We need a battery transfer cart for customers who move machine fixtures between assembly bays where nobody will let them lay rails. It has to drive forwards, sideways, diagonally and turn on the spot, carry 5 t, and have a deck that lifts the fixture off its stands. I expect to sell about 20 a year. We want to sell at around €58,000, so material, bought parts and labour together have to stay under about €34,000.

The aisles allow 4.5 m length and 1.75 m width over everything. The lowered deck can be no higher than 600 mm, and it must rise at least 60 mm with full load. The fixtures have four locating holes on 1020 x 2240 mm centres, made for pins up to 36 mm across at the foot. Their centre of gravity can be 100 mm off centre across and 250 mm along. Floors are indoor concrete, sloping up to 2 % and up to 10 mm low under any one wheel. I want 20 m/min loaded, and a full shift on one charge with the cart moving about a quarter of the time. It charges overnight from an ordinary 230 V, 16 A socket. Customers unload it with a 3.2 t crane, so the cart must weigh less than that.

People walk round it all day. Touching it anywhere on its outline has to stop it before anything hard reaches them, and the deck mustn't trap a hand. One operator walks alongside; the fixed controls should tuck away while it drives. Remember what we are: a small plate and welding shop with a lathe and a mill. There is no money for moulds, patterns or press tools at this volume, and we have two welders.

# The design

**What 5 t off centre does to four wheels**

I allow 2.8 t for the cart, so 7.8 t rolls. I also widen the load limits a little, to 150 mm across and 300 mm along, so that a carelessly placed fixture still travels. Rolling resistance at 2 % and the 2 % slope together ask for 7,800 x 9.81 x 0.04 = 3.1 kN.

On a rigid frame, a 10 mm dip would leave one wheel hanging. The front axle therefore rocks on a lengthwise pin, and the cart stands on three points. The rear axle then takes all the roll. With the load at its rear corner, the rear drive tyre carries (4,480 x 555 + 5,000 x 150) / 1,055, about 3.1 t. The rear caster sees about 3.4 t at most. These two figures size the running gear.

**Two steered drives, not four**

Mecanum wheels need four drives and put tonnes on small rollers, which customers' floors won't like. Four steered wheels need eight motors, rings and gearboxes to match. The €34,000 limit decides for two steered drives on one diagonal and two twin casters on the other.

The drive tyre is polyurethane, 300 x 140 mm, rated 3.3 t. Each caster has two 250 x 100 mm wheels of 2 t. The steering ring must sit above the wheel, so the deck comes out at 520 mm. A 400 mm wheel would push it to 620 mm, over the limit.

The casters swing on a 242 mm radius. Their swivels stand 465 mm from the centre line, which leaves 17 mm to the side sill when level. The drives stand at 500 mm.

**Traction beside the wheel, steering above it**

A motor over the wheel would raise the deck, so it lies alongside, with its planetary reducer inside the hub spigot. The motor gives 9.5 N m; through 57:1 and losses that is 500 N m, or 3.3 kN at each tyre, twice that at peak. At 1,500 rpm the cart does 25 m/min. The wheel runs on two tapered roller bearings, and a splined output carries torque only.

Turning the heaviest wheel on the spot takes roughly 0.5 x 31 kN x 35 mm = 0.54 kN m. A 400 W servo gives 1.27 N m; through 589:1 and about 80 % efficiency that is 600 N m, at 30 degrees a second, and 1,200 N m at peak for a floor with more grip.

The wheel can reverse, so ±90 degrees covers every direction; I give ±110. That avoids a slip ring for motor current. Eight cables rise through the ring's bore and wind on a drum in a flat pan, like a clock spring. The pan fits between the deck's ribs. Switches trip past the range, and a steel post stops the swing.

**The rocker pin**

The pin is 60 mm hardened shafting in two graphite-plugged bronze bushes, each 50 mm long. At 44 kN the pressure is 22,000 / (60 x 50) = 7 N/mm², with no greasing. The swing of ±1.8 degrees gives about 15 mm up or down at each station. Rubber buffers end it, with steel horns behind them.

**Four cylinders under a long deck**

A central scissor would have to resist a load near one end of a 4 m deck, and it needs folded height. I put four cylinders 860 x 1,660 mm apart. The deck weighs about 0.74 t by estimate, so the average pressure on a 63 mm bore is 56,300 / (4 x 3,117) = 4.5 N/mm², or 45 bar. With the load at its corner, the worst cylinder carries 23 kN at 73 bar, below the 100 bar relief of its branch. The lightest one still pushes.

A gear divider keeps the strokes alike, and valves on each cylinder hold it both ways. Four 49.2 mm posts take side loads. Each runs in one short bush with 0.8 mm of play, so small differences in stroke don't jam it. Stroke is 80 mm; the controller stops 3 mm early. Lowered, the deck rests on eight steel pads.

**A frame our welders can make**

Two S355 tubes, 200 x 80 x 6 mm, run lengthwise, with six 12 mm bulkheads dropped over them. With the deck raised and the load at the rear, the rear axle pushes up with 49 x 1.6 / 2.6 = 30 kN, 0.47 m from the cylinders: 14 kN m over two beams of 150 cm³ each is 47 N/mm². With the load 150 mm aside as well, one beam takes up to 30 / 2 + 49 x 0.15 / 0.28 = 41 kN, or 129 N/mm² of the 355 at which S355 yields, before the cart's own weight.

At 20 carts a year most of the structure is laser-cut plate or sawn bar and tube, MAG welded. Slots and eyes locate the pieces. Welding distorts, so the slewing ring seats are milled afterwards and the rocker's bosses are bored in line. Shims take up what the two weldments differ by. It isn't shown that our mill can take the 4 m frame or cut the inner splines; portable machines or a contractor have to be settled and priced. Hubs, spigots and sleeves are turned from C45 tube. The cable drum is sintered nylon, which needs no mould.

**Stopping on a touch**

Safety edges stand 40 mm out from the walls, 12 mm ahead of every hard part on them, and give 22 mm. At a creep of 4 m/min, 0.1 s of delay and the brakes stop the cart in under 10 mm. At 25 m/min it needs about 0.1 m, which no edge of this size can give. The fast step therefore needs a key and a closed-off aisle.

The chamfered corners have no edge. Behind each one, an infrared sensor looks out under the skirt and closes the gap between two edges. A thin trip edge under the deck's rim stops it on a hand.

**Power, controls and wiring**

Lithium cells would save weight, but the 3.2 t limit allows lead-acid and the price asks for it: 24 cells, 48 V, 240 Ah, 11.5 kWh. They sit in two crates either side of the beams, each with a fan. Two hours of loaded travel take about 3.6 kWh, even if all of it is uphill (3.1 kN x 0.41 m/s at 70 % efficiency), and the controls perhaps 1.2.

The operator carries a radio handset. Fixed controls sit in an end drawer, and a switch lets the cart move only with it shut. Cables run between the beams through rubber-lined windows, with a loop for the drawer. Each cylinder has two hoses and a sensor cable.

**Building it and getting back in**

The frame is welded, machined and painted first. The rocker goes in from above; drive units and casters, built on the bench, are raised from below and bolted from above. Cylinders, power gear, batteries and drawer follow. The deck is craned on last, and only then are the guide sleeves screwed down, where the posts have put them.

Batteries come out through deck covers. Dropping a drive unit means craning the deck off, which I accept for a plain, stiff deck.

**Check against the brief**

- Payload 5 t, off centre: met by calculation on an even floor. At 100 and 250 mm the drive tyre carries (4,380 x 555 + 5,000 x 100) / 1,055 = 2.8 t of 3.3; even at my wider limits a caster wheel carries 1.7 t of 2, and the worst cylinder needs 73 bar of 100. The drive tyre's 3.1 t there would grow to 3.2 t, still within its rating, if the cart came out at 3.2 t.
- Every direction and turning on the spot: the steering reaches them all, with 90 and 69 of its ±110 degrees; swinging the laden casters round from rest is to be tested on a level floor, and missed on the slope with the load in one corner, as below.
- Size: met, 4,080 x 1,580 mm over the edges; to be checked again with the scanners and bumpers below, which have 85 mm a side and 210 mm an end to spare.
- Deck height: met, 520 mm; the locating cones reach 548.
- Lift: met at the cylinders, 77 mm usable; missed at the deck's ends, which I estimate sag by up to 16 mm when the load bears there. The strokes may also differ by 3 mm, which leaves 58 of the 60 mm. Stiffer deck ribs or a longer stroke must be worked out, and the ends then tested.
- Locating holes: met, 36 mm cones on 1020 x 2240.
- Floor 10 mm low: met for a whole wheel station, which can follow about 15 mm; missed where the dip lies under only one wheel of a caster's pair, because the other then carries up to 3.4 t on a 2 t rating. Each caster's axle must rock in its leg, so that its wheels carry 1.7 t each; the wider swing has to be worked out against the 17 mm at the sill.
- Slope of 2 %: steady driving is met, with 3.1 of the motors' 6.7 kN. Swinging both laden casters round from rest is missed with the load in one corner, and to be tested elsewhere. I estimate 11 kN against a 13.3 kN motor peak, but with the load forward and on the rear caster's side, the rear drive tyre carries only about 0.57 t and will slip first. At a friction of 0.6 the tyres then push with 6.7 + 3.4 = 10.1 kN, too little, so the controller steers the casters round while rolling; the room this takes is to be tested.
- 20 m/min: met at 25 on a closed aisle; missed among people, where it creeps at 4. Safety laser scanners on two opposite corners must slow it only when someone is in its path, not for the operator alongside; their place, their view past the bumpers named below and their fields have to be worked out, and their price against the €34,000.
- Stop on touch: to be tested at skirt height, where the calculation holds at creep; missed higher up, where a hand, or anything that overhangs without a foot, can touch the wall without reaching an edge or a sensor. Pressure-sensitive bumpers must cover the walls, corners and deck rim above the edges, with openings for the stop buttons, lamps, charging socket, isolator, hoist rings and drawer; the bumpers' thickness, and the gap they leave under the rim, have to be worked out.
- Hand under the deck: to be tested with the bumpers on, as they hold fingers away from the trip edge.
- Shift and overnight charge: to be tested; about 5 of 11.5 kWh used. The 30 A charger returns those 100 Ah in some 4 hours plus the slow finish, on about 2 of the socket's 3.7 kW.
- Mass under 3.2 t: met on the estimate of 2.8 t, to be weighed; bumpers, scanners, rocking axles, any stiffer deck ribs and the crane's slings share the other 0.4 t.
- Controls tucked away: met; the shut drawer's handles stay 33 mm behind the safety edge.
- Cost: not costed; material, bought parts and the hours of our welders and machines have to be added up against the €34,000. Two drives, lead-acid cells and cut plate without tooling serve it.

I haven't yet put the rocking caster axles, the scanners and the bumpers into the model that follows. All three hold up its release, and so does the test of steering the casters round while rolling. So do the lift at the deck's ends, the machining of the frame and splines, and the cost.

design.py (build123d, millimetres) builds the pieces and their assembly, and ends with product, the parts list, where each made piece names the folder of its shop programs. Its other words: bodies: what moves as one, the first standing still; joins: how the copies of a body hold; joints: a tree, each at 0 in the pose drawn; stops: copies that meet at the end of a range; couples: gears, screws, belts and cables; rolls: how it runs on the floor; cables: drawn only; order: each copy with the way it comes from, and how far; show: about six seconds of the product at work; along: threaded on before the wire is fixed; carries: the load of its use; yearly: how many are made in a year; spec: the ratings, loads, sizes and flows of such a product; drives: what moves each axis; tools: tool points with their payload. Part 1 of 5:

FILE: design.py
"""Omnidirectional trackless transfer cart for 5 t, with a lifting deck. x across, y along (drawer at -y), z up."""
from math import acos, asin, atan, cos, degrees, pi, radians, sin, sqrt, tan

from build123d import *


# ---- Body
LENGTH, WIDTH, CORNER = 4000, 1500, 100
SKIRT_Z, WALL_H, WALL_T = 90, 340, 6
INSIDE_X, INSIDE_Y = WIDTH / 2 - WALL_T, LENGTH / 2 - WALL_T
SIDE_L, END_L, CORNER_L = LENGTH - 2 * CORNER, WIDTH - 2 * CORNER, CORNER * sqrt(2)
WINDOW_Y, WINDOW_Z, WINDOW_L, WINDOW_H = 1080, 240, 720, 244  # windows to the wheels and guides; their seams run down to the safety edge
SEAM = 1.5  # gap round each flush panel and cover
EDGE_BREAK = 0.5  # chamfer on the cut edges that a hand meets
SILL_W, SILL_T, END_SILL_Z = 40, 20, 122  # flat bars behind the edge rails, on edge at the sides and lying at the ends
TAB_W, TAB_H, TAB_Y, TAB_SCREW_Z = 40, 250, 335, 85
TAB_Z = SKIRT_Z + SILL_W + TAB_H / 2
PANEL_SINK = 13.44  # ISO 10642 head, M6
SOCKET_AT, SOCKET_D = (-350, 290), 40  # the charging socket on the right; on the left the isolator
SLOT_AT, SLOT_W, SLOT_H = (0, 247), 16, 50
BUTTON_Z, LAMP_Z, DEVICE_D, DEVICE_HOLE = 255, 172, 22, 22.5  # IEC 60947-5-1 mounting hole
HOIST_Y, HOIST_Z, HOIST_M, HOIST_BOSS_D, HOIST_BOSS_L = 965, 395, 20, 42, 50
HOIST_EYE, HOIST_LUG, HOIST_HANG = 16, 12, 5  # the ring's pin stands off the wall, and the ring leans out
# The edges run from chamfer to chamfer, three to a side and one across each end
EDGE_Z, EDGE_PITCH, EDGE_L, EDGE_H, EDGE_OUT = 103, 1267, 1265, 26, 40  # the edges stand 12 ahead of every hard part, and give 22
EDGE_SCREWS, EDGE_LEADS, EDGE_LEAD_D, RAIL_BASE = (-540, 0, 540), (-600, 600), 8, 2.5
RAIL_HALF = [(0, 13), (10, 13), (10, 7), (8, 7), (8, 11), (RAIL_BASE, 11)]  # out from the wall, up from the middle
# Behind each chamfer a sensor looks out under the skirt. Its field is a quarter circle that joins the faces of the two edges
SENSOR_SET, SENSOR_RANGE, SENSOR_W, SENSOR_L, SENSOR_H, SENSOR_EYE = 85, 150, 50, 36, 20, 12  # its face behind the chamfer's, its eye below the skirt
SENSOR_PLUG_D, SENSOR_PLUG_H, SENSOR_PITCH, SENSOR_SINK = 12, 18, 34, 4.5  # IEC 61076-2-101 M12 plug, which locates it in its tab

# ---- Frame
FLOOR_T = 6
FLOOR_Z = SKIRT_Z + FLOOR_T
BEAM_X, BEAM_W, BEAM_H, BEAM_T = 140, 80, 200, 6
BEAM_TOP = FLOOR_Z + BEAM_H
BULKHEAD_T, BULKHEAD_TOP, BAY_Y, END_Y = 12, 420, 695, 1635
BEAM_L, FLOOR_L = 2 * END_Y + BULKHEAD_T, 2 * BAY_Y + BULKHEAD_T
DUCT_Z, DUCT_W, DUCT_H = 180, 170, 120  # cable window between the beams
HOSE_X, HOSE_Z, HOSE_HOLE = 225, 330, 70
WINDOW_R, TRIM_T, TRIM_LIP = 15, 2, 6  # rubber trim lines the cable windows
TROUGH_W, TROUGH_L, TROUGH_T = 240, (BEAM_L - FLOOR_L) / 2, 3  # closes the cable channel from below
RELIEF_X, RELIEF_Z, RELIEF_W, RELIEF_H = 470, 230, 300, 120  # hand holes in the end bulkheads
PAD_L, PAD_W, PAD_T = 100, 50, 12
WELD_PLAY, TUBE_CAP_T = 0.4, 8
SIDE_SILL_L, END_SILL_L, STRUT_L = END_Y - BAY_Y - BULKHEAD_T, END_L - 20, INSIDE_Y - SILL_W - BEAM_L / 2 - TUBE_CAP_T
PROP_X, PROP_TOPS = 240, (270, 410)  # the rear wall's brackets: their height at the bulkhead and at the wall
SHOULDER_W, SHOULDER_H = 35, 15  # cut from the bulkheads' upper corners, for the deck's trip edge
DRAIN_D, DRAIN_X, DRAIN_Y = 20, (205, 680), 660  # in the corners of each bay

# ---- Axles and rocker
STATION_X, SWIVEL_X, STATION_Y = 500, 465, 1300  # drive units, casters
PLATE_L, PLATE_W, PLATE_T, PLATE_Z = 1360, 540, 20, 371
PLATE_TOP = PLATE_Z + PLATE_T
DROP_X, DROP_L, DROP_W = 75, 110, 120  # cable drop in the wheel plate
CHEEK_T, CHEEK_FLAT, CHEEK_TIP = 25, 200, (358, 398)
ARM_ROOT_X, ARM_ROOT_R = 90, 30  # the rocker's arms blend into its belly
PIVOT_Z, PIVOT_D, PIVOT_PLAY = 320, 60, 0.1
BOSS_D, BOSS_COLLAR, BUSH_D, BUSH_L, BUSH_FLANGE = 100, 112, 75, 42.5, 7.5
# All four bosses are faced after welding; a pack of shims at each end, 0.8 to 6.8 thick, takes up what the two weldments differ by
SHIM_D, SHIM_T, END_FLOAT, FACING = 75, 3.8, 0.2, 1.5
BUSH_PRESS = 0.04  # m6 in H7
BUSH_Y = PLATE_W / 2 + BUSH_L + BUSH_FLANGE
BOSS_IN = END_Y - BULKHEAD_T / 2 - STATION_Y - BUSH_Y - END_FLOAT - SHIM_T
BOSS_OUT = 26
PIVOT_L = 2 * (END_Y - BULKHEAD_T / 2 + BOSS_OUT - STATION_Y)
KEEPER_T, KEEPER_THREAD, BOSS_HOLES, PIN_HOLES = 8, 15, [(-40, 0), (40, 0)], [(0, -15), (0, 15)]
BUFFER_D, BUFFER_H, BUFFER_GAP, BUFFER_STUD = 25, 20, 4.8, 10
STOP_FOOT, STOP_NOTCH, BUFFER_GIVE = 12, 32, 2  # each buffer stands in a steel stop, whose horns take over once it has given
BUFFERS_Y = [-STATION_Y + s * (PLATE_W + CHEEK_T) / 2 for s in (-1, 1)]
ROCK = round(degrees(atan(BUFFER_GAP / (BEAM_X + BUFFER_D / 2))), 1)

# ---- Steering
TABLE_Z, TABLE_T = 310, 20
# Each slewing ring lies on a seat that is milled after welding, round a register that centres it
RING_SINK, REGISTER_PLAY, INNER_SEAT_D, OUTER_SEAT_D = 2, 0.05, 254, 336
RING_Z, RING_H, RING_STEP = TABLE_Z + TABLE_T - RING_SINK, 40, 5
MODULE, RING_TEETH, PINION_TEETH, BACKLASH = 3, 108, 22, 0.2
RING_BORE, RING_RACE, RING_OUTER_PCD, RING_INNER_PCD = 170, 250, 290, 205
PINION_R, PINION_ANGLE = MODULE * (RING_TEETH + PINION_TEETH) / 2, 147
PINION_Z, PINION_H, PINION_HUB, PINION_RECESS, PINION_WASHER_T = 334, 34, 24, 34, 2.5
PINION_SPLINE = (6, 26, 32, 6)  # ISO 14: teeth, bore, outside, width
SENSE_H, SENSE_HUB_D, SENSE_HUB_H, SENSE_BORE = 12, 28, 8, 10  # the encoder's pinion
PILOT_D = 80  # wider than the pinions, so that gearbox and encoder come out downward with them
GEARBOX_W, GEARBOX_FLANGE, GEARBOX_PCD = 100, 10, 115
ENCODER_D, ENCODER_PILOT, ENCODER_PCD, ENCODER_NOSE, ENCODER_SHAFT, ENCODER_THREAD = 58, 36, 48, 10, 20, 8  # the usual clamping flange, shaft 10 x 20
ADAPTER_D, ADAPTER_T, ADAPTER_SPIGOT, ADAPTER_PCD, ENCODER_LIFT = 106, 8, 19, 94, 13  # a cup that carries the encoder up into the turntable
TABLE_IN, TABLE_OUT, TABLE_W, LOBE_R = 218, 135, 326, 30
WAY_W, WAY_FROM, WAY_TO = 54, -175, 20  # cable way in the turntable
SHIELD_FROM, SHIELD_TO, SHIELD_W, SHIELD_T = -76, 28, 70, 3  # under the cable way, above the tyre
GUARD_T, GUARD_H, GUARD_TO, GUARD_SCREWS, GUARD_THREAD = 2, 57, -50, (-150, -70), 8  # round both pinions
# The cables stand on edge in a walled pan with a lid, and wind like a clock spring on a drum that the stop post carries
LOOP_L, LOOP_W, LOOP_T, LOOP_HOLE, LOOP_LIFT, LID_HOLE = 360, 370, 2, 180, 20, 100  # its tray lies above the ring's screws
PAN_R, PAN_H, PAN_ARC, PAN_TAIL = 175, 45, 324, 45
DRUM_R, DRUM_WALL, DRUM_H, DRUM_FLOOR_D, DRUM_FLOOR, DRUM_LIFT, DRUM_THREAD = 63, 4, 40, 200, 3, 2, 12
DRUM_GAP, DRUM_TIE, DRUM_WINDOW = (-115, -60), -45, ((-10, -7), 28, 60)  # where the cables leave it, are tied to it, and come up through it
LOOP_FROM, LOOP_TO, LOOP_TOP = 77, 167, PLATE_TOP + LOOP_LIFT + LOOP_T
SADDLE_L, SADDLE_T, SADDLE_FLOOR = 20, 6, 3
STEER, OVERRUN, POST_R, POST_D, POST_H, POST_SINK = 110, 6, 62, 40, LOOP_TOP + DRUM_LIFT - RING_Z, 14
SECTOR_R, SECTOR_EYE = POST_R + POST_D / 2 + 2, 50
SECTOR = STEER + OVERRUN + degrees(asin(POST_D / 2 / POST_R))
SWITCH_R, SWITCH_L, SWITCH_H, SWITCH_HOLES, SWITCH_THREAD = SECTOR_R, 40, 12, (12, 30), 10
SWITCH_ANGLE = STEER + 9  # the post's flank trips it 2 degrees past the range, and 4 before the stop

# ---- Traction; along the axle from the wheel's middle, outboard is plus
WHEEL_D, WHEEL_W, CORE_D, REDUCTION = 300, 140, 254, 57
BAND_T, BAND_PRESS, LIP_H, LIP_W = 5, 0.09, 4, 3  # a tyre's band lies between a lip and a cover; it is sold 0.25 tight and drawn stretched
TAPER_BORE, TAPER_D, TAPER_W, TAPERS_AT = 140, 190, 32, (-44, 8)  # 32928
FORK_FACE, FORK_T, FORK_R, FORK_W, FORK_NOTCH, FORK_WAIST = -80, 25, 100, 320, (100, 25), 210
GUSSET_Y, GUSSET_T, GUSSET_L, GUSSET_H = 145, 12, 110, 90  # they reach down before and behind the tyre
REGISTER_D, REGISTER_AT, FLANGE_AT, SEAL_D, SEAL_AT, SPIGOT_END, SPIGOT_BORE = 152, -88, -65, 160, -60, 62, 120
FLANGE_ROOM = 3  # the wheel overhangs the spigot's flange
NUT_AT, NUT_PITCH = TAPERS_AT[1] + TAPER_W, 2
SPIGOT_PCD, MOTOR_PCD, CAP_PCD, BRAKE_PCD = 178, 136, 225, 90
# The spigot's bore centres the reducer. Four spring pins take its torque: each bears 13 kN, and carries 5.5 at 1500 N m.
# They spring by the 0.1 that a hole in the flange may lie off its mate, so that any reducer fits any spigot
DOWEL_D, DOWEL_L, DOWEL_IN, DOWEL_WALL, DOWEL_SLIT = 6, 20, 13, 1.2, 1  # ISO 8752, as it sits in its hole; it is sold 6.4 to 6.7 across
CAP_D, CAP_TOP, CAP_RECESS, OUTPUT_AT = CORE_D + 2 * LIP_H, 86, 172, 75
OUTPUT_SPLINE, OUTPUT_FLOAT = (8, 46, 54, 9), 2  # ISO 14; it slides in the hub cap, and so carries torque only
CAP_BOSS_D, CAP_BOSS_TOP, PLUG_D, PLUG_T = 90, 108, 62, 8
MOTOR_FACE, MOTOR_FLANGE, MOTOR_TAIL, BRAKE_TAIL, ENCODER_TAIL = -96, -106, -246, -282, -300
MOTOR_D, MOTOR_FLANGE_D, TERMINALS_AT, TERMINALS_TOP = 120, 150, -175, 82

# ---- Casters
CASTER_D, CASTER_W, CASTER_CORE_D, TRAIL = 250, 100, 204, 90
SWIVEL_D, CASTER_PLATE_L = 320, 290  # the ring has the steering ring's bore, race and screws
LEG_T, LEG_FROM, LEG_TO, LEG_R, RIB_Y, RIB_L, RIB_DROP = 25, -80, 140, 50, 60, 110, 45
AXLE_D, BALL_D, BALL_W, SPACER_L, SPACER_D = 45, 85, 19, 25, 56  # 6209
BALLS_AT = (LEG_T / 2 + SPACER_L, LEG_T / 2 + 2 * SPACER_L + BALL_W)
AXLE_END, END_WASHER_T = BALLS_AT[1] + BALL_W, 8
CASTER_X = (BALLS_AT[0] + AXLE_END) / 2

# ---- Lift
STROKE, JACK_X, GUIDE_X, JACK_Y = 80, 430, 600, (BAY_Y + HOIST_Y) / 2
SHELF_Z, SHELF_T, SHELF_L, SEAT_Z, SEAT_T = 200, 20, 340, 460, 20
SHELF_TOP, SHELF_X = SHELF_Z + SHELF_T, (JACK_X + GUIDE_X) / 2
JACK_BORE, JACK_ROD, JACK_FOOT, JACK_PORT_X, JACK_PORT_Z = 63, 40, 45, 75, 320
EYE_M = 16  # a thread in each lift seat takes an eye bolt, to crane the deck off
COUPLER_D, COUPLER_H = 56, 48  # a self-aligning coupler between each rod and the deck
ROD_TOP = SEAT_Z - COUPLER_H - SHELF_TOP
# Each post runs in one short bush, with play for 0.9 degrees of tilt; its sleeve finds the post's place in wide holes
GUIDE_D, GUIDE_PLAY, GUIDE_BUSH_D, GUIDE_BUSH_L, WIPER_H = 50, 0.8, 60, 50, 7
SLEEVE_H, SLEEVE_BORE, SLEEVE_PCD, SLEEVE_CLEAR, SLEEVE_WASHER_T = 200, 56, 100, 13, 4
GUIDE_BUSH_Z = SLEEVE_H - WIPER_H - GUIDE_BUSH_L
GUIDE_L, STOP_D, STOP_T = SEAT_Z - SHELF_Z + STROKE, 70, 12

# ---- Deck
DECK_Z, DECK_T, RIM_H, RIM_T = 520, 8, 80, 3
RIM_Z = DECK_Z - DECK_T - RIM_H
# Nothing of the frame stands up inside the rim. A trip edge runs all round under the deck, 6 clear of the walls and 10 below the rim:
# it meets a hand on the wall before the rim does, and stops the deck within 4 mm
TRIP_INSET, TRIP_W, TRIP_H = 12, 16, 10
HATCH_W, HATCH_L, HATCH_Y = 300, 470, 245
SIDE_HATCH_W, SIDE_HATCH_L, SIDE_HATCH_X = 530, 2 * HATCH_Y + HATCH_L, 455  # one opening over each battery, under two covers
SIDE_COVER_L = (SIDE_HATCH_L + SEAM) / 2
COVER_BAR_L, COVER_BAR_W, COVER_BAR_T, COVER_BAR_Y = 450, 50, 20, 35  # under the edges where they meet
JACK_HATCH_W, JACK_HATCH_L, JACK_HATCH_X = 470, 260, 485
CONE_X, CONE_Y, CONE_D, CONE_H = 510, 1120, 36, 28
DOUBLER_W, DOUBLER_T = 100, 20  # from rib to rib under each cone
MAIN_RIB_X, MAIN_RIB_W, MAIN_RIB_T, EDGE_RIB_W, CROSS_RIB_W, RIB_T, VENT_D = 185, 100, 5, 50, 60, 4, 6
OUTER_RIBS_Y = (-END_Y, -975, -685, -495, 495, 685, 975, END_Y)
INNER_RIBS_Y = (-END_Y, -975, -495, 0, 495, 975, END_Y)
RING_INSET, MITRE = RIM_T + EDGE_RIB_W / 2, 22.5  # edge, corner and end ribs make a mitred ring behind the rim
EDGE_RIB_X, END_RIB_Y = WIDTH / 2 - RING_INSET, LENGTH / 2 - RING_INSET
EDGE_RIB_L, END_RIB_L, CORNER_RIB_L = (side - 2 * RING_INSET * tan(radians(MITRE)) for side in (SIDE_L, END_L, CORNER_L))
MAIN_RIB_L, INNER_RIB_L = 2 * END_RIB_Y - EDGE_RIB_W, 2 * MAIN_RIB_X - MAIN_RIB_W
OUTER_RIB_L = EDGE_RIB_X - EDGE_RIB_W / 2 - MAIN_RIB_X - MAIN_RIB_W / 2
OUTER_RIB_X = MAIN_RIB_X + (MAIN_RIB_W + OUTER_RIB_L) / 2
SEAT_W = OUTER_RIBS_Y[-2] - OUTER_RIBS_Y[-3] - CROSS_RIB_W
LID_AT, LID_TURN, REMOTE_AT, REMOTE_TURN = (510, -700), 98, (580, -1062), -5

# ---- Drawer; from the lower middle of its face
DRAWER_W, DRAWER_H, DRAWER_L, DRAWER_T, DRAWER_LIP, DRAWER_Z = 450, 145, 300, 2, 15, 137
DRAWER_OUT, DRAWER_TRAVEL = 175, 280
DRAWER_SET = 30  # it shuts so far behind the wall's face, with its handles 33 behind the safety edge
DRAWER_SHUT = DRAWER_OUT + DRAWER_SET
# A safety switch in the drawer's back senses the cap of the right main beam when the drawer is shut; its two nuts set the gap
SHUT_AT, SHUT_D, SHUT_L, SHUT_GAP, SHUT_NUT_H = (-BEAM_X - 20, 118), 18, 45, 3, 4  # IEC 60947-5-2 barrel M18 x 1
SHUT_NOSE = (LENGTH - BEAM_L) / 2 - TUBE_CAP_T - DRAWER_SET - DRAWER_L - SHUT_GAP
FACE_LIP_W, FACE_RELIEF = 412, 2
OPENING_W, OPENING_FROM, OPENING_TO, NOTCH_W, NOTCH_H = 466, 134, 314, 490, 42
SLIDE_Z, SLIDE_T, SLIDE_L, SLIDE_SET, SLIDE_HOLES = 216, 13, 300, 10, (50, 150, 250)
BRACKET_L, BRACKET_H = INSIDE_Y - BEAM_L / 2, 80
HANDLE_X, HANDLE_Z, HANDLE_PITCH = 205, 68, 64
COLUMNS, UPPER_ROW, LOWER_ROW, BUZZER_AT = (-168, -128, -88, -46), 104, 45, (0, 70)
DISPLAY_AT, DISPLAY_W, DISPLAY_H, CUTOUT_W, CUTOUT_H = (102, 68), 132, 90, 112, 70
GLANDS_AT, GLAND_D = [(x, z) for x in (28, 62) for z in (40, 76)], 20
MOUNT_W, MOUNT_L, MOUNT_Y, MOUNT_Z, MOUNT_T = 420, 220, 170, 10, 4
MOUNT_TOP, DIN_H, DIN_L, DINS_AT, DIN_HOLE = MOUNT_Z + MOUNT_T, 7.5, 280, [(5, 160), (-65, 240)], 125  # IEC 60715 rail
BOARD_AT, BOARD_L, BOARD_W, BOARD_T, BOARD_LIFT = (-110, 92), 140, 64, 1.6, 6
RECEIVER_AT, RECEIVER_H = (135, 238), 75

# ---- Battery and power gear
CELL_L, CELL_W, CELL_H, CELL_ROWS, POLE_X, POLE_D, POLE_H = 198, 83, 340, 6, 55, 20, 30  # IEC 60254-2, 4 PzV
# Twelve cells are packed in a crate of their own height, which stands between four chocks and is craned out through the hatch by its ears
TRAY_AT, TRAY_T, TIE_M, TIE_Y, TIE_L, CELL_PLAY = (450, -175), 3, 8, 268, 375, 3
TRAY_H, CELL_Z = TRAY_T + CELL_H, FLOOR_Z + TRAY_T
EAR_X, EAR_R, EAR_RISE, EAR_HOLE = 130, 28, 20, 25
CHOCK_L, CHOCK_W, CHOCK_T, CHOCK_PLAY = 50, 20, 12, 1
PACKER_L, PACKER_H, PACKER_T = 380, 320, 4  # foam, squeezed by a quarter between the cells and two walls of their crate
# A stack on the floor of each bay leads air from under the cart to a fan, which sweeps the pocket under the side covers
STACK_AT, STACK_D, STACK_T, STACK_H = (640, 400), 76, 3, 350
FAN_W, FAN_H, FAN_PITCH, FAN_PLATE_W, FAN_PLATE_T = 80, 25, 71.5, 90, 6
CLAMP_Z, CLAMP_W, CLAMP_T = CELL_Z + CELL_H, 40, 12
COOLER_AT, COOLER_L, COOLER_W, COOLER_T = (390, 480), 360, 280, 10
FOOT_T = 6
GEAR = {  # middles on the floor, length, width, height, fixing holes
    "Power pack": ([(0, 195)], 150, 450, 165, [(-55, -20), (55, -20), (-55, -205), (55, -205)]),
    "Lowering valve": ([(0, -62)], 140, 44, 50, [(-80, 0), (80, 0)]),
    "Flow divider": ([(0, -150)], 80, 110, 90, [(-55, 0), (55, 0)]),
    "Return manifold": ([(0, -250)], 175, 40, 40, [(x, y) for x in (-50, 50) for y in (-30, 30)]),
    "Terminal box": ([(0, -370)], 150, 140, 80, [(-85, 0), (85, 0)]),
    "Charger": ([(450, 225)], 300, 170, 100, [(x, y) for x in (-160, 160) for y in (-60, 60)]),
    "Main fuse": ([(-600, -160)], 120, 45, 35, [(-70, 0), (70, 0)]),
    "Contactor": ([(-585, -280), (-450, -280)], 80, 60, 80, [(-50, 0), (50, 0)]),
    "Precharge resistor": ([(-450, -195)], 60, 30, 20, [(-40, 0), (40, 0)]),
    "Distribution block": ([(-285, -225)], 130, 190, 60, [(-75, 0), (75, 0)]),
}
TRACTION_DRIVE = ((80, 0), 140, 200, 70, [(x, y) for x in (-55, 55) for y in (-108, 108)])  # on the cooling plate
STEERING_DRIVE = ((-90, 0), 100, 180, 50, [(x, y) for x in (-35, 35) for y in (-98, 98)])
DIVIDER_PORTS, FUSE_STUDS, CONTACTOR_STUDS, STUD_H = [(-20, -30), (20, -30), (-20, 30), (20, 30)], [(-40, 0), (40, 0)], [(-20, 0), (20, 0)], 15
PORT_D, PORT_PITCH = 22, 35  # G3/8 adaptors, with room for a spanner
MANIFOLD_PORTS = [(k * PORT_PITCH, 0) for k in (-2, 2, -1, 1, 0)]
VALVE_PORTS = [((k - 1.5) * PORT_PITCH, 0) for k in range(4)]  # from the pack and to the divider; from the pack and to the manifold
EARTH_AT, LUG_T = (690, 250), 2  # on the front bay bulkhead, well above the floor
BUS_STUDS = [(x, y) for x in (-45, 0, 45) for y in (-70, -20, 25, 70)]
JUNCTION_AT, JUNCTION_L, JUNCTION_W, JUNCTION_H, JUNCTION_HOLES = (420, 355), 120, 80, 55, [(-70, 0), (70, 0)]

CLEAR = {3: 3.4, 4: 4.5, 5: 5.5, 6: 6.6, 8: 9, 10: 11, 12: 13.5, 16: 17.5, 20: 22}
PITCH = {3: 0.5, 4: 0.7, 5: 0.8, 6: 1, 8: 1.25, 10: 1.5, 12: 1.75, 16: 2, 20: 2.5}
CORE = {3: 2.5, 4: 3.3, 5: 4.2, 6: 5, 8: 6.8, 10: 8.5, 12: 10.2, 16: 14, 20: 17.5}
STANDOFF_D = {3: 4.2, 4: 7.1}
ON_Z, CUT = (Align.CENTER, Align.CENTER, Align.MIN), Mode.SUBTRACT


# ---------------------------------------------------------------- hole patterns
def polar(r, angle):
    return r * cos(radians(angle)), r * sin(radians(angle))


def circle(d, count, start=0):
    return [polar(d / 2, start + 360 * k / count) for k in range(count)]


def four(x, y):
    return [(-x, -y), (x, -y), (-x, y), (x, y)]


def shifted(points, x=0, y=0):
    return [(u + x, v + y) for u, v in points]


SIDE_EDGES, END_EDGES = (-EDGE_PITCH, 0, EDGE_PITCH), (0,)
SIDE_EDGE_SCREWS, END_EDGE_SCREWS = ([(e + s, EDGE_Z) for e in edges for s in EDGE_SCREWS] for edges in (SIDE_EDGES, END_EDGES))
SIDE_EDGE_LEADS, END_EDGE_LEADS = ([(e + s, EDGE_Z) for e in edges for s in EDGE_LEADS] for edges in (SIDE_EDGES, END_EDGES))
WINDOWS, HOISTS = [(-WINDOW_Y, WINDOW_Z), (WINDOW_Y, WINDOW_Z)], [(-HOIST_Y, HOIST_Z), (HOIST_Y, HOIST_Z)]
PANEL_HOLES, TAB_HOLES = four(TAB_Y, TAB_SCREW_Z), [(0, WINDOW_Z - TAB_Z + s * TAB_SCREW_Z) for s in (-1, 1)]
CORNER_HOLES = [(0, z - SKIRT_Z - WALL_H / 2) for z in (BUTTON_Z, LAMP_Z)]
SENSOR_PLUG, SENSOR_HOLES = (0, SENSOR_L / 2), [(s * SENSOR_PITCH / 2, SENSOR_L / 2) for s in (-1, 1)]
HOSE_HOLES = [(-HOSE_X, HOSE_Z), (HOSE_X, HOSE_Z)]
BRACKET_HOLES = [(s + SLIDE_SET + DRAWER_SET - WALL_T, 0) for s in SLIDE_HOLES]
RING_OUTER, RING_INNER = circle(RING_OUTER_PCD, 12), circle(RING_INNER_PCD, 8, 22.5)
RING_SEATS = [(STATION_X, 0), (-SWIVEL_X, 0)]
PLATE_HOLES = [p for seat in RING_SEATS for p in shifted(RING_OUTER, *seat)]
PLATE_FIXTURE, TABLE_FIXTURE, CASTER_FIXTURE = four(STATION_X, 220), [(60, -130), (60, 130)], four(110, 110)  # these hold the plates on the mill
LID_POSTS, LOOP_SADDLE, DRUM_HOLES = four(160, 115), (-65, LOOP_TO), [(51, -8), (51, 8)]
LOOP_FEET = [*LID_POSTS, LOOP_SADDLE]
LOOP_SCREWS, POST_TAPS = shifted(LOOP_FEET, STATION_X), shifted(DRUM_HOLES, -POST_R)
SWITCH_SCREWS = shifted([polar(SWITCH_R + s, a) for a in (-SWITCH_ANGLE, SWITCH_ANGLE) for s in SWITCH_HOLES], STATION_X)
GEARBOX_AT, ENCODER_AT = polar(PINION_R, PINION_ANGLE), polar(PINION_R, -PINION_ANGLE)
GEARBOX_HOLES, ADAPTER_HOLES, ENCODER_HOLES = circle(GEARBOX_PCD, 4, 45), circle(ADAPTER_PCD, 4, 45), circle(ENCODER_PCD, 3, 60)
SPIGOT_HOLES, MOTOR_HOLES, DOWELS = circle(SPIGOT_PCD, 8, 22.5), circle(MOTOR_PCD, 8, 22.5), circle(MOTOR_PCD, 4)
CAP_HOLES, BRAKE_HOLES, TAIL_HOLES = circle(CAP_PCD, 8), circle(BRAKE_PCD, 3, 30), circle(56, 2)
CASTER_WINDOWS, RETAINER_HOLES, LEG_FIXTURE = circle(140, 8), circle(187, 6), [(-90, 90), (0, 90)]
JACK_SPOT, GUIDE_SPOT = (JACK_X - SHELF_X, 0), (GUIDE_X - SHELF_X, 0)
JACK_HOLES, SLEEVE_HOLES = four(JACK_FOOT, JACK_FOOT), circle(SLEEVE_PCD, 4, 45)
SHELF_TAPS, SHELF_HOLES = shifted(JACK_HOLES, *JACK_SPOT), shifted(SLEEVE_HOLES, *GUIDE_SPOT)
CONES, CONE_SPOT, TIES = four(CONE_X, CONE_Y), (CONE_X - OUTER_RIB_X, 0), [(0, -TIE_Y), (0, TIE_Y)]
HATCHES, SIDE_HATCHES, JACK_HATCHES = [(0, -HATCH_Y), (0, HATCH_Y)], [(-SIDE_HATCH_X, 0), (SIDE_HATCH_X, 0)], four(JACK_HATCH_X, JACK_Y)
COOLER_HOLES = four(COOLER_L / 2 - 12, COOLER_W / 2 - 12)
DRIVE_HOLES = [p for unit in (TRACTION_DRIVE, STEERING_DRIVE) for p in shifted(unit[4], *unit[0])]
GEAR_HOLES = [p for unit in GEAR.values() for middle in unit[0] for p in shifted(unit[4], *middle)]
DRAINS = [p for x in DRAIN_X for p in four(x, DRAIN_Y)] + [(0, -DRAIN_Y), (0, DRAIN_Y)]
FLOOR_HOLES = GEAR_HOLES + [(s * x, s * y) for s in (1, -1) for x, y in shifted(COOLER_HOLES, *COOLER_AT)]
FLOOR_TIES = [(s * x, s * y) for s in (1, -1) for x, y in shifted(TIES, *TRAY_AT)]
STACKS, FAN_HOLES = [(s * STACK_AT[0], s * STACK_AT[1]) for s in (1, -1)], four(FAN_PITCH / 2, FAN_PITCH / 2)
SELECTORS = [(x, UPPER_ROW) for x in COLUMNS[:2]] + [(x, LOWER_ROW) for x in COLUMNS]
STOP_AT, KEY_AT = (COLUMNS[2], UPPER_ROW), (COLUMNS[3], UPPER_ROW)
FACE_DEVICES = SELECTORS + [STOP_AT, KEY_AT, BUZZER_AT]
HANDLE_HOLES, DISPLAY_HOLES = shifted(four(HANDLE_X, HANDLE_PITCH / 2), 0, HANDLE_Z), four(61, 40)
MOUNT_HOLES, BOARD_HOLES, RECEIVER_HOLES = shifted(four(200, 100), 0, MOUNT_Y), four(BOARD_L / 2 - 5, BOARD_W / 2 - 5), [(-50, 0), (50, 0)]
MOUNT_TAPS = [(x + s, y) for x, y in DINS_AT for s in (-DIN_HOLE, DIN_HOLE)] + shifted(RECEIVER_HOLES, *RECEIVER_AT)
BOARD_PLUGS = {"supply": (-48, 22), "inputs": (-12, 22), "outputs": (36, 22)}


# ---------------------------------------------------------------- features that many pieces share
def disc(d, z0, z1, mode=Mode.ADD, at=((0, 0),)):
    with Locations(*[(x, y, z0) for x, y in at]):
        Cylinder(d / 2, z1 - z0, align=ON_Z, mode=mode)


def block(length, width, z0, z1, mode=Mode.ADD, at=((0, 0),)):
    with Locations(*[(x, y, z0) for x, y in at]):
        Box(length, width, z1 - z0, align=ON_Z, mode=mode)


def holes(points, d):
    with Locations(*points):
        Hole(d / 2, depth=WALL_H)


def edges_at(piece, *heights):
    return ShapeList(edge for z in heights for edge in piece.edges().filter_by_position(Axis.Z, z - 0.01, z + 0.01))


def break_edges(plate, *heights, welded_ends=False):
    """Chamfers the outline and the openings of a flat piece, on its faces at these heights. Ends that are welded stay square."""
    box, inset = plate.part.bounding_box(), EDGE_BREAK if welded_ends else -EDGE_BREAK
    chamfer(edges_at(plate, *heights).filter_by_position(Axis.X, box.min.X + inset, box.max.X - inset), EDGE_BREAK)


def drilled_depth(m, depth):
    return depth + 3 * PITCH[m]


def tapped(points, m, z, depth, way=-1):
    """Blind threads from the face at z, with the tap drill's run-on and its point."""
    deep, point = drilled_depth(m, depth), CORE[m] / 2 / tan(radians(59))
    with Locations(*[Location((x, y, z), (0 if way > 0 else 180, 0, 0)) for x, y in points]):
        Cylinder(m / 2, depth, align=ON_Z, mode=CUT)
        Cylinder(CORE[m] / 2, deep, align=ON_Z, mode=CUT)
        with Locations((0, 0, deep)):
            Cone(CORE[m] / 2, 0, point, align=ON_Z, mode=CUT)


def blind_holes(points, d, z, depth):
    """Drilled upward from the face at z, with the drill's point."""
    disc(d, z, z + depth, CUT, points)
    with Locations(*[(x, y, z + depth) for x, y in points]):
        Cone(d / 2, 0, d / 2 / tan(radians(59)), align=ON_Z, mode=CUT)


def ring_seat(register, outside, z, points=((0, 0),)):
    with BuildSketch(Plane.XY.offset(z)) as seat:
        with Locations(*points):
            Circle(outside / 2)
            Circle((register - REGISTER_PLAY) / 2, mode=CUT)
    return seat.sketch


def splines(spline, z0, z1, mode=Mode.ADD):
    """Straight-sided teeth on a shaft, or the slots for them in a hub; the clearance comes off the shaft."""
    teeth, bore, outside, width = spline
    play = 0 if mode == CUT else 0.06
    if play:
        disc(bore - play, z0, z1)
    with PolarLocations(outside / 4, teeth):
        block(outside / 2 - 10 * play, width - play, z0, z1, mode)


def contour(steps, inside=False, c=1):
    """(r, z) along a stepped round of (diameter, from, to); each edge that stands out is chamfered by c."""
    out, points = -1 if inside else 1, []
    for k, (d, z0, z1) in enumerate(steps):
        r = d / 2
        points += [(r - out * c, z0), (r, z0 + c)] if k == 0 or out * (d - steps[k - 1][0]) > 0 else [(r, z0)]
        points += [(r, z1 - c), (r - out * c, z1)] if k == len(steps) - 1 or out * (d - steps[k + 1][0]) > 0 else [(r, z1)]
    return points


def half_section(outside, inside=None):
    with BuildSketch(Plane.XZ) as section:
        Polygon(*outside, *(inside or [(0, outside[0][1]), (0, outside[-1][1])])[::-1], align=None)
    return section.sketch


def gear_outline(teeth):
    """Involute teeth of 20 degrees; the first points along x."""
    pitch_r = MODULE * teeth / 2
    base_r, root_r, tip_r = pitch_r * cos(radians(20)), pitch_r - 1.25 * MODULE, pitch_r + MODULE - 0.05
    involute = lambda r: tan(acos(base_r / r)) - acos(base_r / r)
    half = lambda r: degrees((pi * MODULE - BACKLASH) / 4 / pitch_r + involute(pitch_r) - involute(max(r, base_r)))
    start = max(root_r, base_r)
    radii = (start, (start + tip_r) / 2, tip_r) if teeth > 60 else (start, (start + pitch_r) / 2, pitch_r, (pitch_r + tip_r) / 2, tip_r)
    with BuildSketch() as gear:
        with BuildLine():
            for k in range(teeth):
                middle = 360 * k / teeth
                for side in (-1, 1):
                    flank = [polar(r, middle + side * half(r)) for r in radii]
                    for i in range(0, len(flank) - 2, 2):
                        ThreePointArc(*flank[i:i + 3])
                    if start > root_r:
                        Line(polar(root_r, middle + side * half(root_r)), flank[0])
                Line(polar(tip_r, middle - half(tip_r)), polar(tip_r, middle + half(tip_r)))
                Line(polar(root_r, middle + half(root_r)), polar(root_r, middle + 360 / teeth - half(root_r)))
        make_face()
    return gear.sketch


def tube_section(width, height, wall):
    with BuildSketch(Plane.YZ) as section:
        RectangleRounded(width, height, 2 * wall)
        RectangleRounded(width - 2 * wall, height - 2 * wall, wall, mode=CUT)
    return section.sketch


def corner_section(length, t):
    """A flat bar across a corner, bevelled to meet the square ends of its neighbours."""
    with BuildSketch(Plane.XZ) as section:
        Polygon((-length / 2 + t, -t / 2), (length / 2 - t, -t / 2), (length / 2, t / 2), (-length / 2, t / 2), align=None)
    return section.sketch


def channel_section(plane, width, height, t):
    """A folded U with an inside radius of one thickness."""
    with BuildSketch(plane) as section:
        with Locations((0, height)):
            RectangleRounded(width, 2 * height, 2 * t)
            RectangleRounded(width - 2 * t, 2 * (height - t), t, mode=CUT)
            Rectangle(width, height, align=(Align.CENTER, Align.MIN), mode=CUT)
    return section.sketch


# ---------------------------------------------------------------- walls
def make_side_wall():
    with BuildPart() as wall:
        with BuildSketch():
            with Locations((0, SKIRT_Z + WALL_H / 2)):
                Rectangle(SIDE_L, WALL_H)
            with Locations(*WINDOWS):
                RectangleRounded(WINDOW_L, WINDOW_H, 8, mode=CUT)
            with Locations(SLOT_AT):
                SlotOverall(SLOT_H, SLOT_W, rotation=90, mode=CUT)
        extrude(amount=WALL_T)
        break_edges(wall, 0, WALL_T, welded_ends=True)
        holes([SOCKET_AT], SOCKET_D + 0.5)
        holes(HOISTS, CLEAR[HOIST_M])
        holes(SIDE_EDGE_LEADS, EDGE_LEAD_D)
        holes(SIDE_EDGE_SCREWS, 5)
    return wall.part


def end_wall(opening):
    with BuildPart() as wall:
        with BuildSketch():
            with Locations((0, SKIRT_Z + WALL_H / 2)):
                Rectangle(END_L, WALL_H)
            if opening:
                with Locations((0, (OPENING_FROM + OPENING_TO) / 2)):
                    RectangleRounded(OPENING_W, OPENING_TO - OPENING_FROM, 3, mode=CUT)
                with Locations((0, SLIDE_Z)):
                    RectangleRounded(NOTCH_W, NOTCH_H, 3, mode=CUT)
        extrude(amount=WALL_T)
        break_edges(wall, 0, WALL_T, welded_ends=True)
        holes(END_EDGE_LEADS, EDGE_LEAD_D)
        holes(END_EDGE_SCREWS, 5)
    return wall.part


def make_front_wall():
    return end_wall(opening=True)


def make_rear_wall():
    return end_wall(opening=False)


def make_corner_plate():
    with BuildPart() as plate:
        extrude(corner_section(CORNER_L, WALL_T), amount=WALL_H / 2, both=True)
        holes(CORNER_HOLES, DEVICE_HOLE)
    return plate.part


def make_sensor_tab():
    """Stands in from the foot of a corner plate; y runs inward from the sensor's face."""
    with BuildPart() as tab:
        with BuildSketch() as outline:
            with Locations((0, SENSOR_L)):
                Rectangle(SENSOR_W, SENSOR_L + SENSOR_SET - WALL_T, align=(Align.CENTER, Align.MAX))
            fillet(outline.vertices().group_by(Axis.Y)[-1], 5)
        extrude(amount=WALL_T)
        holes([SENSOR_PLUG], SENSOR_PLUG_D + 0.5)
        holes(SENSOR_HOLES, 4)
    return tab.part


def flat_bar(length, width, t):
    with BuildPart() as bar:
        Box(length, width, t)
    return bar.part


def make_side_sill():
    return flat_bar(SIDE_SILL_L, SILL_W, SILL_T)


def make_end_sill():
    return flat_bar(END_SILL_L, SILL_W, SILL_T)


def make_sill_strut():
    return flat_bar(STRUT_L, SILL_W, SILL_T)


def make_rear_bracket():
    foot = END_SILL_Z + SILL_T / 2
    with BuildPart() as bracket:
        with BuildSketch():
            Polygon((0, foot), (BRACKET_L, foot), (BRACKET_L, PROP_TOPS[1]), (0, PROP_TOPS[0]), align=None)
        extrude(amount=WALL_T)
        break_edges(bracket, 0, WALL_T, welded_ends=True)
    return bracket.part


def make_side_panel():
    with BuildPart() as panel:
        with BuildSketch():
            RectangleRounded(WINDOW_L - 2 * SEAM, WINDOW_H - 2 * SEAM, 8 - SEAM)
        extrude(amount=WALL_T)
        break_edges(panel, 0, WALL_T)
        with Locations(*[(x, y, WALL_T) for x, y in PANEL_HOLES]):
            CounterSinkHole(CLEAR[6] / 2, PANEL_SINK / 2, counter_sink_angle=90)
    return panel.part


def make_panel_tab():
    with BuildPart() as tab:
        block(TAB_W, TAB_H, 0, WALL_T)
        holes(TAB_HOLES, 6)
    return tab.part


HOIST_BOSS, HOIST_THREAD = contour([(HOIST_BOSS_D, -HOIST_BOSS_L, 0)]), 30


def make_hoist_boss():
    with BuildPart() as boss:
        revolve(half_section(HOIST_BOSS), Axis.Z)
        tapped([(0, 0)], HOIST_M, 0, HOIST_THREAD)
    return boss.part


RAIL_SECTION = [(v, u) for u, v in RAIL_HALF] + [(-v, u) for u, v in RAIL_HALF[::-1]]


def edge_rail(length):
    with BuildPart() as rail:
        with BuildSketch(Plane.YZ):
            Polygon(*RAIL_SECTION, align=None)
        extrude(amount=length / 2, both=True)
        chamfer(rail.edges().filter_by(Axis.X, reverse=True), EDGE_BREAK)  # its sawn ends
        holes([(x, 0) for x in EDGE_SCREWS], CLEAR[5])
        holes([(x, 0) for x in EDGE_LEADS], EDGE_LEAD_D)
    return rail.part


def make_edge_rail():
    return edge_rail(EDGE_L)


def make_end_edge_rail():
    return edge_rail(END_L)


# ---------------------------------------------------------------- frame
def make_floor_plate():
    with BuildPart() as floor:
        block(2 * INSIDE_X, FLOOR_L, 0, FLOOR_T)
        holes(STACKS, STACK_D - 2 * STACK_T)
        holes(DRAINS, DRAIN_D)
        break_edges(floor, 0, welded_ends=True)
        holes(FLOOR_HOLES, 6)
        holes(FLOOR_TIES, TIE_M)
    return floor.part


def make_main_beam():
    with BuildPart() as beam:
        extrude(tube_section(BEAM_W, BEAM_H, BEAM_T), amount=BEAM_L / 2, both=True)
        disc(VENT_D, -BEAM_H, 0, CUT, [(STATION_Y, 0)])  # vents the welded tube
    return beam.part


def make_cable_trough():
    with BuildPart() as trough:
        block(TROUGH_W, TROUGH_L, 0, TROUGH_T)
        holes([(0, s * TROUGH_L / 4) for s in (-1, 1)], DRAIN_D)
        break_edges(trough, 0)
    return trough.part


def make_beam_cap():
    """Covers half the beam's wall, and leaves a corner for the weld."""
    with BuildPart() as cap:
        with BuildSketch():
            RectangleRounded(BEAM_W - BEAM_T, BEAM_H - BEAM_T, 1.5 * BEAM_T)
        extrude(amount=TUBE_CAP_T)
    return cap.part


def bulkhead_outline():
    """Drops over both beams; a window takes the cables, and an eye the rocker's boss or its pin."""
    with BuildSketch() as outline:
        with Locations((0, (FLOOR_Z + BULKHEAD_TOP) / 2)):
            Rectangle(2 * INSIDE_X, BULKHEAD_TOP - FLOOR_Z)
        with Locations((-BEAM_X, FLOOR_Z + BEAM_H / 2), (BEAM_X, FLOOR_Z + BEAM_H / 2)):
            Rectangle(BEAM_W + WELD_PLAY, BEAM_H, mode=CUT)
        with Locations((0, DUCT_Z)):
            RectangleRounded(DUCT_W, DUCT_H, WINDOW_R, mode=CUT)
        with Locations((0, PIVOT_Z)):
            Circle((BOSS_D + WELD_PLAY) / 2, mode=CUT)
        with Locations((-INSIDE_X, BULKHEAD_TOP), (INSIDE_X, BULKHEAD_TOP)):
            Rectangle(2 * SHOULDER_W, 2 * SHOULDER_H, mode=CUT)
    return outline.sketch


def make_bay_bulkhead():
    with BuildPart() as plate:
        extrude(bulkhead_outline(), amount=BULKHEAD_T)
        holes(HOSE_HOLES, HOSE_HOLE)
        holes([EARTH_AT], 6)
    return plate.part


def make_hoist_bulkhead():
    with BuildPart() as plate:
        extrude(bulkhead_outline(), amount=BULKHEAD_T)
        block(HOIST_BOSS_L, 2 * HOIST_BOSS_D, 0, BULKHEAD_T, CUT, [(s * (INSIDE_X - HOIST_BOSS_L / 2), HOIST_Z + HOIST_BOSS_D / 2) for s in (-1, 1)])
        block(2 * SILL_T, 2 * SILL_W, 0, BULKHEAD_T, CUT, [(s * INSIDE_X, SKIRT_Z) for s in (-1, 1)])  # the side sills pass
        break_edges(plate, 0, BULKHEAD_T, welded_ends=True)
    return plate.part

def make_end_bulkhead():
    with BuildPart() as plate:
        extrude(bulkhead_outline(), amount=BULKHEAD_T)
        with BuildSketch():
            with Locations((-RELIEF_X, RELIEF_Z), (RELIEF_X, RELIEF_Z)):
                SlotOverall(RELIEF_W, RELIEF_H)
        extrude(amount=BULKHEAD_T, mode=CUT)
        break_edges(plate, 0, BULKHEAD_T, welded_ends=True)
        holes(shifted(JUNCTION_HOLES, *JUNCTION_AT), 6)
    return plate.part


def make_deck_pad():
    with BuildPart() as pad:
        with BuildSketch():
            RectangleRounded(PAD_L, PAD_W, 5)
        extrude(amount=PAD_T)
    return pad.part


def make_jack_shelf():
    with BuildPart() as shelf:
        block(SHELF_L, HOIST_Y - BAY_Y - BULKHEAD_T, 0, SHELF_T)
        holes([GUIDE_SPOT], SLEEVE_BORE + 2)
        holes(SHELF_HOLES, SLEEVE_CLEAR)
        holes(SHELF_TAPS, 10)
    return shelf.part


def make_drawer_bracket():
    with BuildPart() as bracket:
        block(BRACKET_L, BRACKET_H, 0, WALL_T, at=[(BRACKET_L / 2, 0)])
        break_edges(bracket, 0, WALL_T, welded_ends=True)
        holes(BRACKET_HOLES, CLEAR[4])
    return bracket.part


# ---------------------------------------------------------------- axles and rocker
def make_wheel_plate():
    with BuildPart() as plate:
        with BuildSketch():
            Rectangle(PLATE_L, PLATE_W)
            with Locations((DROP_X, 0)):
                RectangleRounded(DROP_L, DROP_W, WINDOW_R, mode=CUT)
        extrude(amount=PLATE_T)
        with BuildSketch(Plane.XY.shift_origin((STATION_X, 0, 0))):  # the stop post swings in this sector
            with BuildLine():
                ThreePointArc(polar(SECTOR_R, -SECTOR), (SECTOR_R, 0), polar(SECTOR_R, SECTOR))
                Polyline(polar(SECTOR_R, SECTOR), (0, 0), polar(SECTOR_R, -SECTOR))
            make_face()
            Circle(SECTOR_EYE)
        extrude(amount=PLATE_T, mode=CUT)
        holes(RING_SEATS[1:], RING_BORE)
        extrude(ring_seat(RING_RACE, OUTER_SEAT_D, 0, RING_SEATS), amount=RING_SINK, mode=CUT)
        holes(PLATE_HOLES, CLEAR[12])
        holes(PLATE_FIXTURE, CLEAR[6])
        holes(LOOP_SCREWS, 5)
        tapped(SWITCH_SCREWS, 4, PLATE_T, SWITCH_THREAD)
    return plate.part


def pan_sheet(hole, screws):
    with BuildPart() as sheet:
        with BuildSketch():
            RectangleRounded(LOOP_L, LOOP_W, 30)
        extrude(amount=LOOP_T)
        holes([(0, 0)], hole)
        holes(screws, CLEAR[5])
    return sheet.part


def make_loop_tray():
    return pan_sheet(LOOP_HOLE, LOOP_FEET)


def make_loop_lid():
    return pan_sheet(LID_HOLE, LID_POSTS)


def make_loop_wall():
    """A strip rolled nearly shut; its straight tail leads the cables out. y runs up the wall."""
    with BuildPart() as wall:
        with BuildSketch(Plane.YZ) as section:
            Rectangle(PAN_H, LOOP_T, align=Align.MIN)
        revolve(axis=Axis((0, 0, PAN_R + LOOP_T), (0, -1, 0)), revolution_arc=PAN_ARC)
        extrude(section.sketch, amount=-PAN_TAIL)
    return wall.part


def make_cable_drum():
    middle = DRUM_R - DRUM_WALL / 2
    with BuildPart() as drum:
        disc(DRUM_FLOOR_D, 0, DRUM_FLOOR)
        chamfer(drum.edges().group_by(Axis.Z)[-1], 2)
        with BuildSketch(Plane.XY.offset(DRUM_FLOOR)):
            with BuildLine(mode=Mode.PRIVATE) as hub:
                CenterArc((0, 0), middle, DRUM_GAP[1], 360 + DRUM_GAP[0] - DRUM_GAP[1])
            SlotArc(hub.edge(), DRUM_WALL)
        extrude(amount=DRUM_H - DRUM_FLOOR)
        with BuildSketch():
            with Locations(DRUM_WINDOW[0]):
                SlotOverall(DRUM_WINDOW[2], DRUM_WINDOW[1], rotation=90)
        extrude(amount=DRUM_FLOOR, mode=CUT)
        holes(DRUM_HOLES, CLEAR[5])
        with Locations(*[Plane((0, 0, z), z_dir=(*polar(1, DRUM_TIE), 0)) for z in (DRUM_FLOOR + 4, DRUM_H - 5)]):
            disc(5, middle - DRUM_WALL, middle + DRUM_WALL, CUT)  # for the cable tie
    return drum.part


def cheek_outline(underside):
    half = [*underside, (PLATE_L / 2, CHEEK_TIP[0]), (PLATE_L / 2, CHEEK_TIP[1]), (CHEEK_FLAT, BULKHEAD_TOP)]
    with BuildSketch() as outline:
        Polygon(*half, *[(-x, z) for x, z in half[::-1]], align=None)
    return outline.sketch


def make_rocker_cheek():
    over_buffer, belly = BEAM_TOP + STOP_FOOT + BUFFER_H + BUFFER_GAP, PIVOT_Z - 70
    with BuildPart() as cheek:
        extrude(cheek_outline([(55, belly), (ARM_ROOT_X, over_buffer), (CHEEK_FLAT, over_buffer)]), amount=CHEEK_T)
        fillet(cheek.edges().filter_by(Axis.Z).filter_by(lambda edge: round(abs(edge.center().X)) == ARM_ROOT_X), ARM_ROOT_R)
        holes([(0, PIVOT_Z)], BOSS_D + WELD_PLAY)
    return cheek.part


def make_rocker_stop():
    with BuildPart() as stop:
        with BuildSketch():
            Rectangle(BEAM_W, STOP_FOOT + BUFFER_H - BUFFER_GIVE, align=(Align.CENTER, Align.MIN))
            with Locations((0, STOP_FOOT + BUFFER_H)):
                RectangleRounded(STOP_NOTCH, 2 * BUFFER_H, 3, mode=CUT)
        extrude(amount=CHEEK_T)
        with Locations(Plane((0, 0, CHEEK_T / 2), z_dir=(0, 1, 0))):
            disc(6, 0, STOP_FOOT, CUT)
    return stop.part


def make_axle_cheek():
    with BuildPart() as cheek:
        extrude(cheek_outline([(CHEEK_FLAT, BEAM_TOP)]), amount=CHEEK_T)
    return cheek.part


PIVOT_BOSS = [(BOSS_COLLAR, -BOSS_IN, 0), (BOSS_D, 0, BOSS_OUT)], [(PIVOT_D, -BOSS_IN, BOSS_OUT)]
ROCKER_BOSS = [(BOSS_D, 0, CHEEK_T), (BOSS_COLLAR, CHEEK_T, BUSH_L)], [(BUSH_D, 0, BUSH_L)]
ROCKER_BUSH = [(BUSH_D + BUSH_PRESS, 0, BUSH_L), (90, BUSH_L, BUSH_L + BUSH_FLANGE)], [(PIVOT_D, 0, BUSH_L + BUSH_FLANGE)]
ROCKER_PIN = [(PIVOT_D - PIVOT_PLAY, -PIVOT_L / 2, PIVOT_L / 2)]


def sleeve_section(shape):
    return half_section(contour(shape[0]), contour(shape[1], inside=True))


def make_pivot_boss():
    with BuildPart() as boss:
        revolve(sleeve_section(PIVOT_BOSS), Axis.Z)  # bore 60 H8
        tapped(BOSS_HOLES, 8, BOSS_OUT, KEEPER_THREAD)
    return boss.part


def make_rocker_boss():
    with BuildPart() as boss:
        revolve(sleeve_section(ROCKER_BOSS), Axis.Z)
    return boss.part


def make_rocker_bush():
    with BuildPart() as bush:
        revolve(sleeve_section(ROCKER_BUSH), Axis.Z)
    return bush.part


def make_rocker_pin():
    with BuildPart() as pin:
        revolve(half_section(contour(ROCKER_PIN)), Axis.Z)  # 60 d8 over the chrome
        tapped(PIN_HOLES, 8, PIVOT_L / 2, KEEPER_THREAD)
    return pin.part


def make_keeper():
    with BuildPart() as keeper:
        disc(BOSS_D, 0, KEEPER_T)
        holes(BOSS_HOLES + PIN_HOLES, CLEAR[8])  # screwed to both, it keeps the pin from turning and walking out
    return keeper.part


# ---------------------------------------------------------------- drive unit
def make_turntable():
    with BuildPart() as table:
        with BuildSketch() as outline:
            with Locations(((TABLE_OUT - TABLE_IN) / 2, 0)):
                Rectangle(TABLE_IN + TABLE_OUT, TABLE_W)
            fillet(outline.vertices().group_by(Axis.X)[0], LOBE_R)
            fillet(outline.vertices().group_by(Axis.X)[-1], TABLE_OUT)
            with Locations(((WAY_FROM + WAY_TO) / 2, 0)):
                RectangleRounded(WAY_TO - WAY_FROM, WAY_W, 12, mode=CUT)
        extrude(amount=TABLE_T)
        extrude(ring_seat(RING_BORE, INNER_SEAT_D, TABLE_T), amount=-RING_SINK, mode=CUT)
        holes([GEARBOX_AT, ENCODER_AT], PILOT_D)
        holes(shifted(GEARBOX_HOLES, *GEARBOX_AT), 8)
        holes(shifted(ADAPTER_HOLES, *ENCODER_AT), 6)
        holes(RING_INNER, 12)
        holes(TABLE_FIXTURE, CLEAR[6])
        holes([(POST_R, 0)], POST_D + WELD_PLAY)
        with Locations(*[Plane((x, s * TABLE_W / 2, TABLE_T / 2), z_dir=(0, s, 0)) for x in GUARD_SCREWS for s in (-1, 1)]):
            tapped([(0, 0)], 5, 0, GUARD_THREAD)
    return table.part


ENCODER_SEAT = [(ENCODER_D + 2, -ADAPTER_T, ENCODER_LIFT), (ENCODER_PILOT, ENCODER_LIFT, ADAPTER_SPIGOT)]
ENCODER_FLANGE = [(ADAPTER_D, -ADAPTER_T, 0), (PILOT_D - REGISTER_PLAY, 0, ADAPTER_SPIGOT)], ENCODER_SEAT


def make_encoder_flange():
    with BuildPart() as flange:
        revolve(sleeve_section(ENCODER_FLANGE), Axis.Z)
        holes(ADAPTER_HOLES, CLEAR[6])
        holes(ENCODER_HOLES, CLEAR[4])
    return flange.part


def make_cable_shield():
    with BuildPart() as shield:
        with BuildSketch():
            RectangleRounded(SHIELD_TO - SHIELD_FROM, SHIELD_W, 5)
        extrude(amount=SHIELD_T)
    return shield.part


GUARD_DEPTH = GUARD_TO + TABLE_IN + GUARD_T


def make_pinion_guard():
    """A strip bent round the turntable's lobes; z runs along its legs."""
    with BuildPart() as guard:
        with BuildSketch(Plane.XZ):
            with Locations((0, GUARD_DEPTH)):
                RectangleRounded(TABLE_W + 2 * GUARD_T, 2 * GUARD_DEPTH, LOBE_R + GUARD_T)
                RectangleRounded(TABLE_W, 2 * (GUARD_DEPTH - GUARD_T), LOBE_R, mode=CUT)
                Rectangle(2 * TABLE_W, GUARD_DEPTH, align=(Align.CENTER, Align.MIN), mode=CUT)
        extrude(amount=-GUARD_H)
        with Locations(*[Plane((0, TABLE_T / 2, x + TABLE_IN + GUARD_T), z_dir=(1, 0, 0)) for x in GUARD_SCREWS]):
            Hole(CLEAR[5] / 2)
    return guard.part


def make_fork_cheek():
    top, waist, flank = TABLE_Z - WHEEL_D / 2, FORK_WAIST - WHEEL_D / 2, polar(FORK_R, -34)
    with BuildPart() as cheek:
        with BuildSketch():
            with BuildLine():
                Polyline(flank, (FORK_W / 2, waist), (FORK_W / 2, top), (-FORK_W / 2, top), (-FORK_W / 2, waist), (-flank[0], flank[1]))
                ThreePointArc((-flank[0], flank[1]), (0, -FORK_R), flank)
            make_face()
            with Locations((0, top)):
                RectangleRounded(FORK_NOTCH[0], 2 * FORK_NOTCH[1], 13, mode=CUT)
        extrude(amount=FORK_T)
        break_edges(cheek, 0, FORK_T)
        holes([(0, 0)], REGISTER_D)
        holes(SPIGOT_HOLES, CLEAR[10])
    return cheek.part


def gusset(length, drop):
    with BuildPart() as plate:
        with BuildSketch():
            Polygon((0, 0), (0, -drop), (length, -10), (length, 0), align=None)
        extrude(amount=GUSSET_T)
    return plate.part


def make_fork_gusset():
    return gusset(GUSSET_L, GUSSET_H)


def make_stop_post():
    with BuildPart() as post:
        disc(POST_D, -POST_SINK, POST_H)  # set into the turntable, and welded clear of the ring's register
        tapped(POST_TAPS, 5, POST_H, DRUM_THREAD)
    return post.part


def band_seat(d, width):
    return [(d + 2 * LIP_H, -width / 2 - LIP_W, -width / 2), (d + BAND_PRESS, -width / 2, width / 2)]


SPIGOT = ([(REGISTER_D - 0.12, REGISTER_AT, FORK_FACE), (2 * FORK_R, FORK_FACE, FLANGE_AT), (SEAL_D, FLANGE_AT, TAPERS_AT[0]),
           (TAPER_BORE - 0.03, TAPERS_AT[0], SPIGOT_END)], [(SPIGOT_BORE, REGISTER_AT, SPIGOT_END)])
CUP_SEAT = TAPER_D - 0.05  # P7
DRIVE_CORE = (band_seat(CORE_D, WHEEL_W),
              [(2 * (FORK_R + FLANGE_ROOM), -WHEEL_W / 2 - LIP_W, FLANGE_AT + FLANGE_ROOM), (CUP_SEAT, FLANGE_AT + FLANGE_ROOM, TAPERS_AT[0] + TAPER_W),
               (TAPER_D - 12, TAPERS_AT[0] + TAPER_W, TAPERS_AT[1]), (CUP_SEAT, TAPERS_AT[1], WHEEL_W / 2)])
PLUG_AT = CAP_BOSS_TOP - PLUG_T
HUB_CAP = ([(CUP_SEAT - 0.1, WHEEL_W / 2 - 3, WHEEL_W / 2), (CAP_D, WHEEL_W / 2, CAP_TOP), (CAP_BOSS_D, CAP_TOP, CAP_BOSS_TOP)],
           [(CAP_RECESS, WHEEL_W / 2 - 3, OUTPUT_AT), (OUTPUT_SPLINE[1], OUTPUT_AT, PLUG_AT), (PLUG_D, PLUG_AT, CAP_BOSS_TOP)])
CONE_SPACER = [(SEAL_D - 4, TAPERS_AT[0] + TAPER_W, TAPERS_AT[1])], [(TAPER_BORE + 0.5, TAPERS_AT[0] + TAPER_W, TAPERS_AT[1])]
MOTOR_THREAD, CAP_THREAD = 15, 18


def make_hub_spigot():
    with BuildPart() as spigot:
        revolve(sleeve_section(SPIGOT), Axis.Z)  # seats 140 g6; M140 x 2 at its end, for a KML 28 lock nut
        holes(SPIGOT_HOLES, 10)
        tapped(MOTOR_HOLES, 6, REGISTER_AT, MOTOR_THREAD, way=1)
        blind_holes(DOWELS, DOWEL_D, REGISTER_AT, DOWEL_IN)  # H12, for spring pins
    return spigot.part
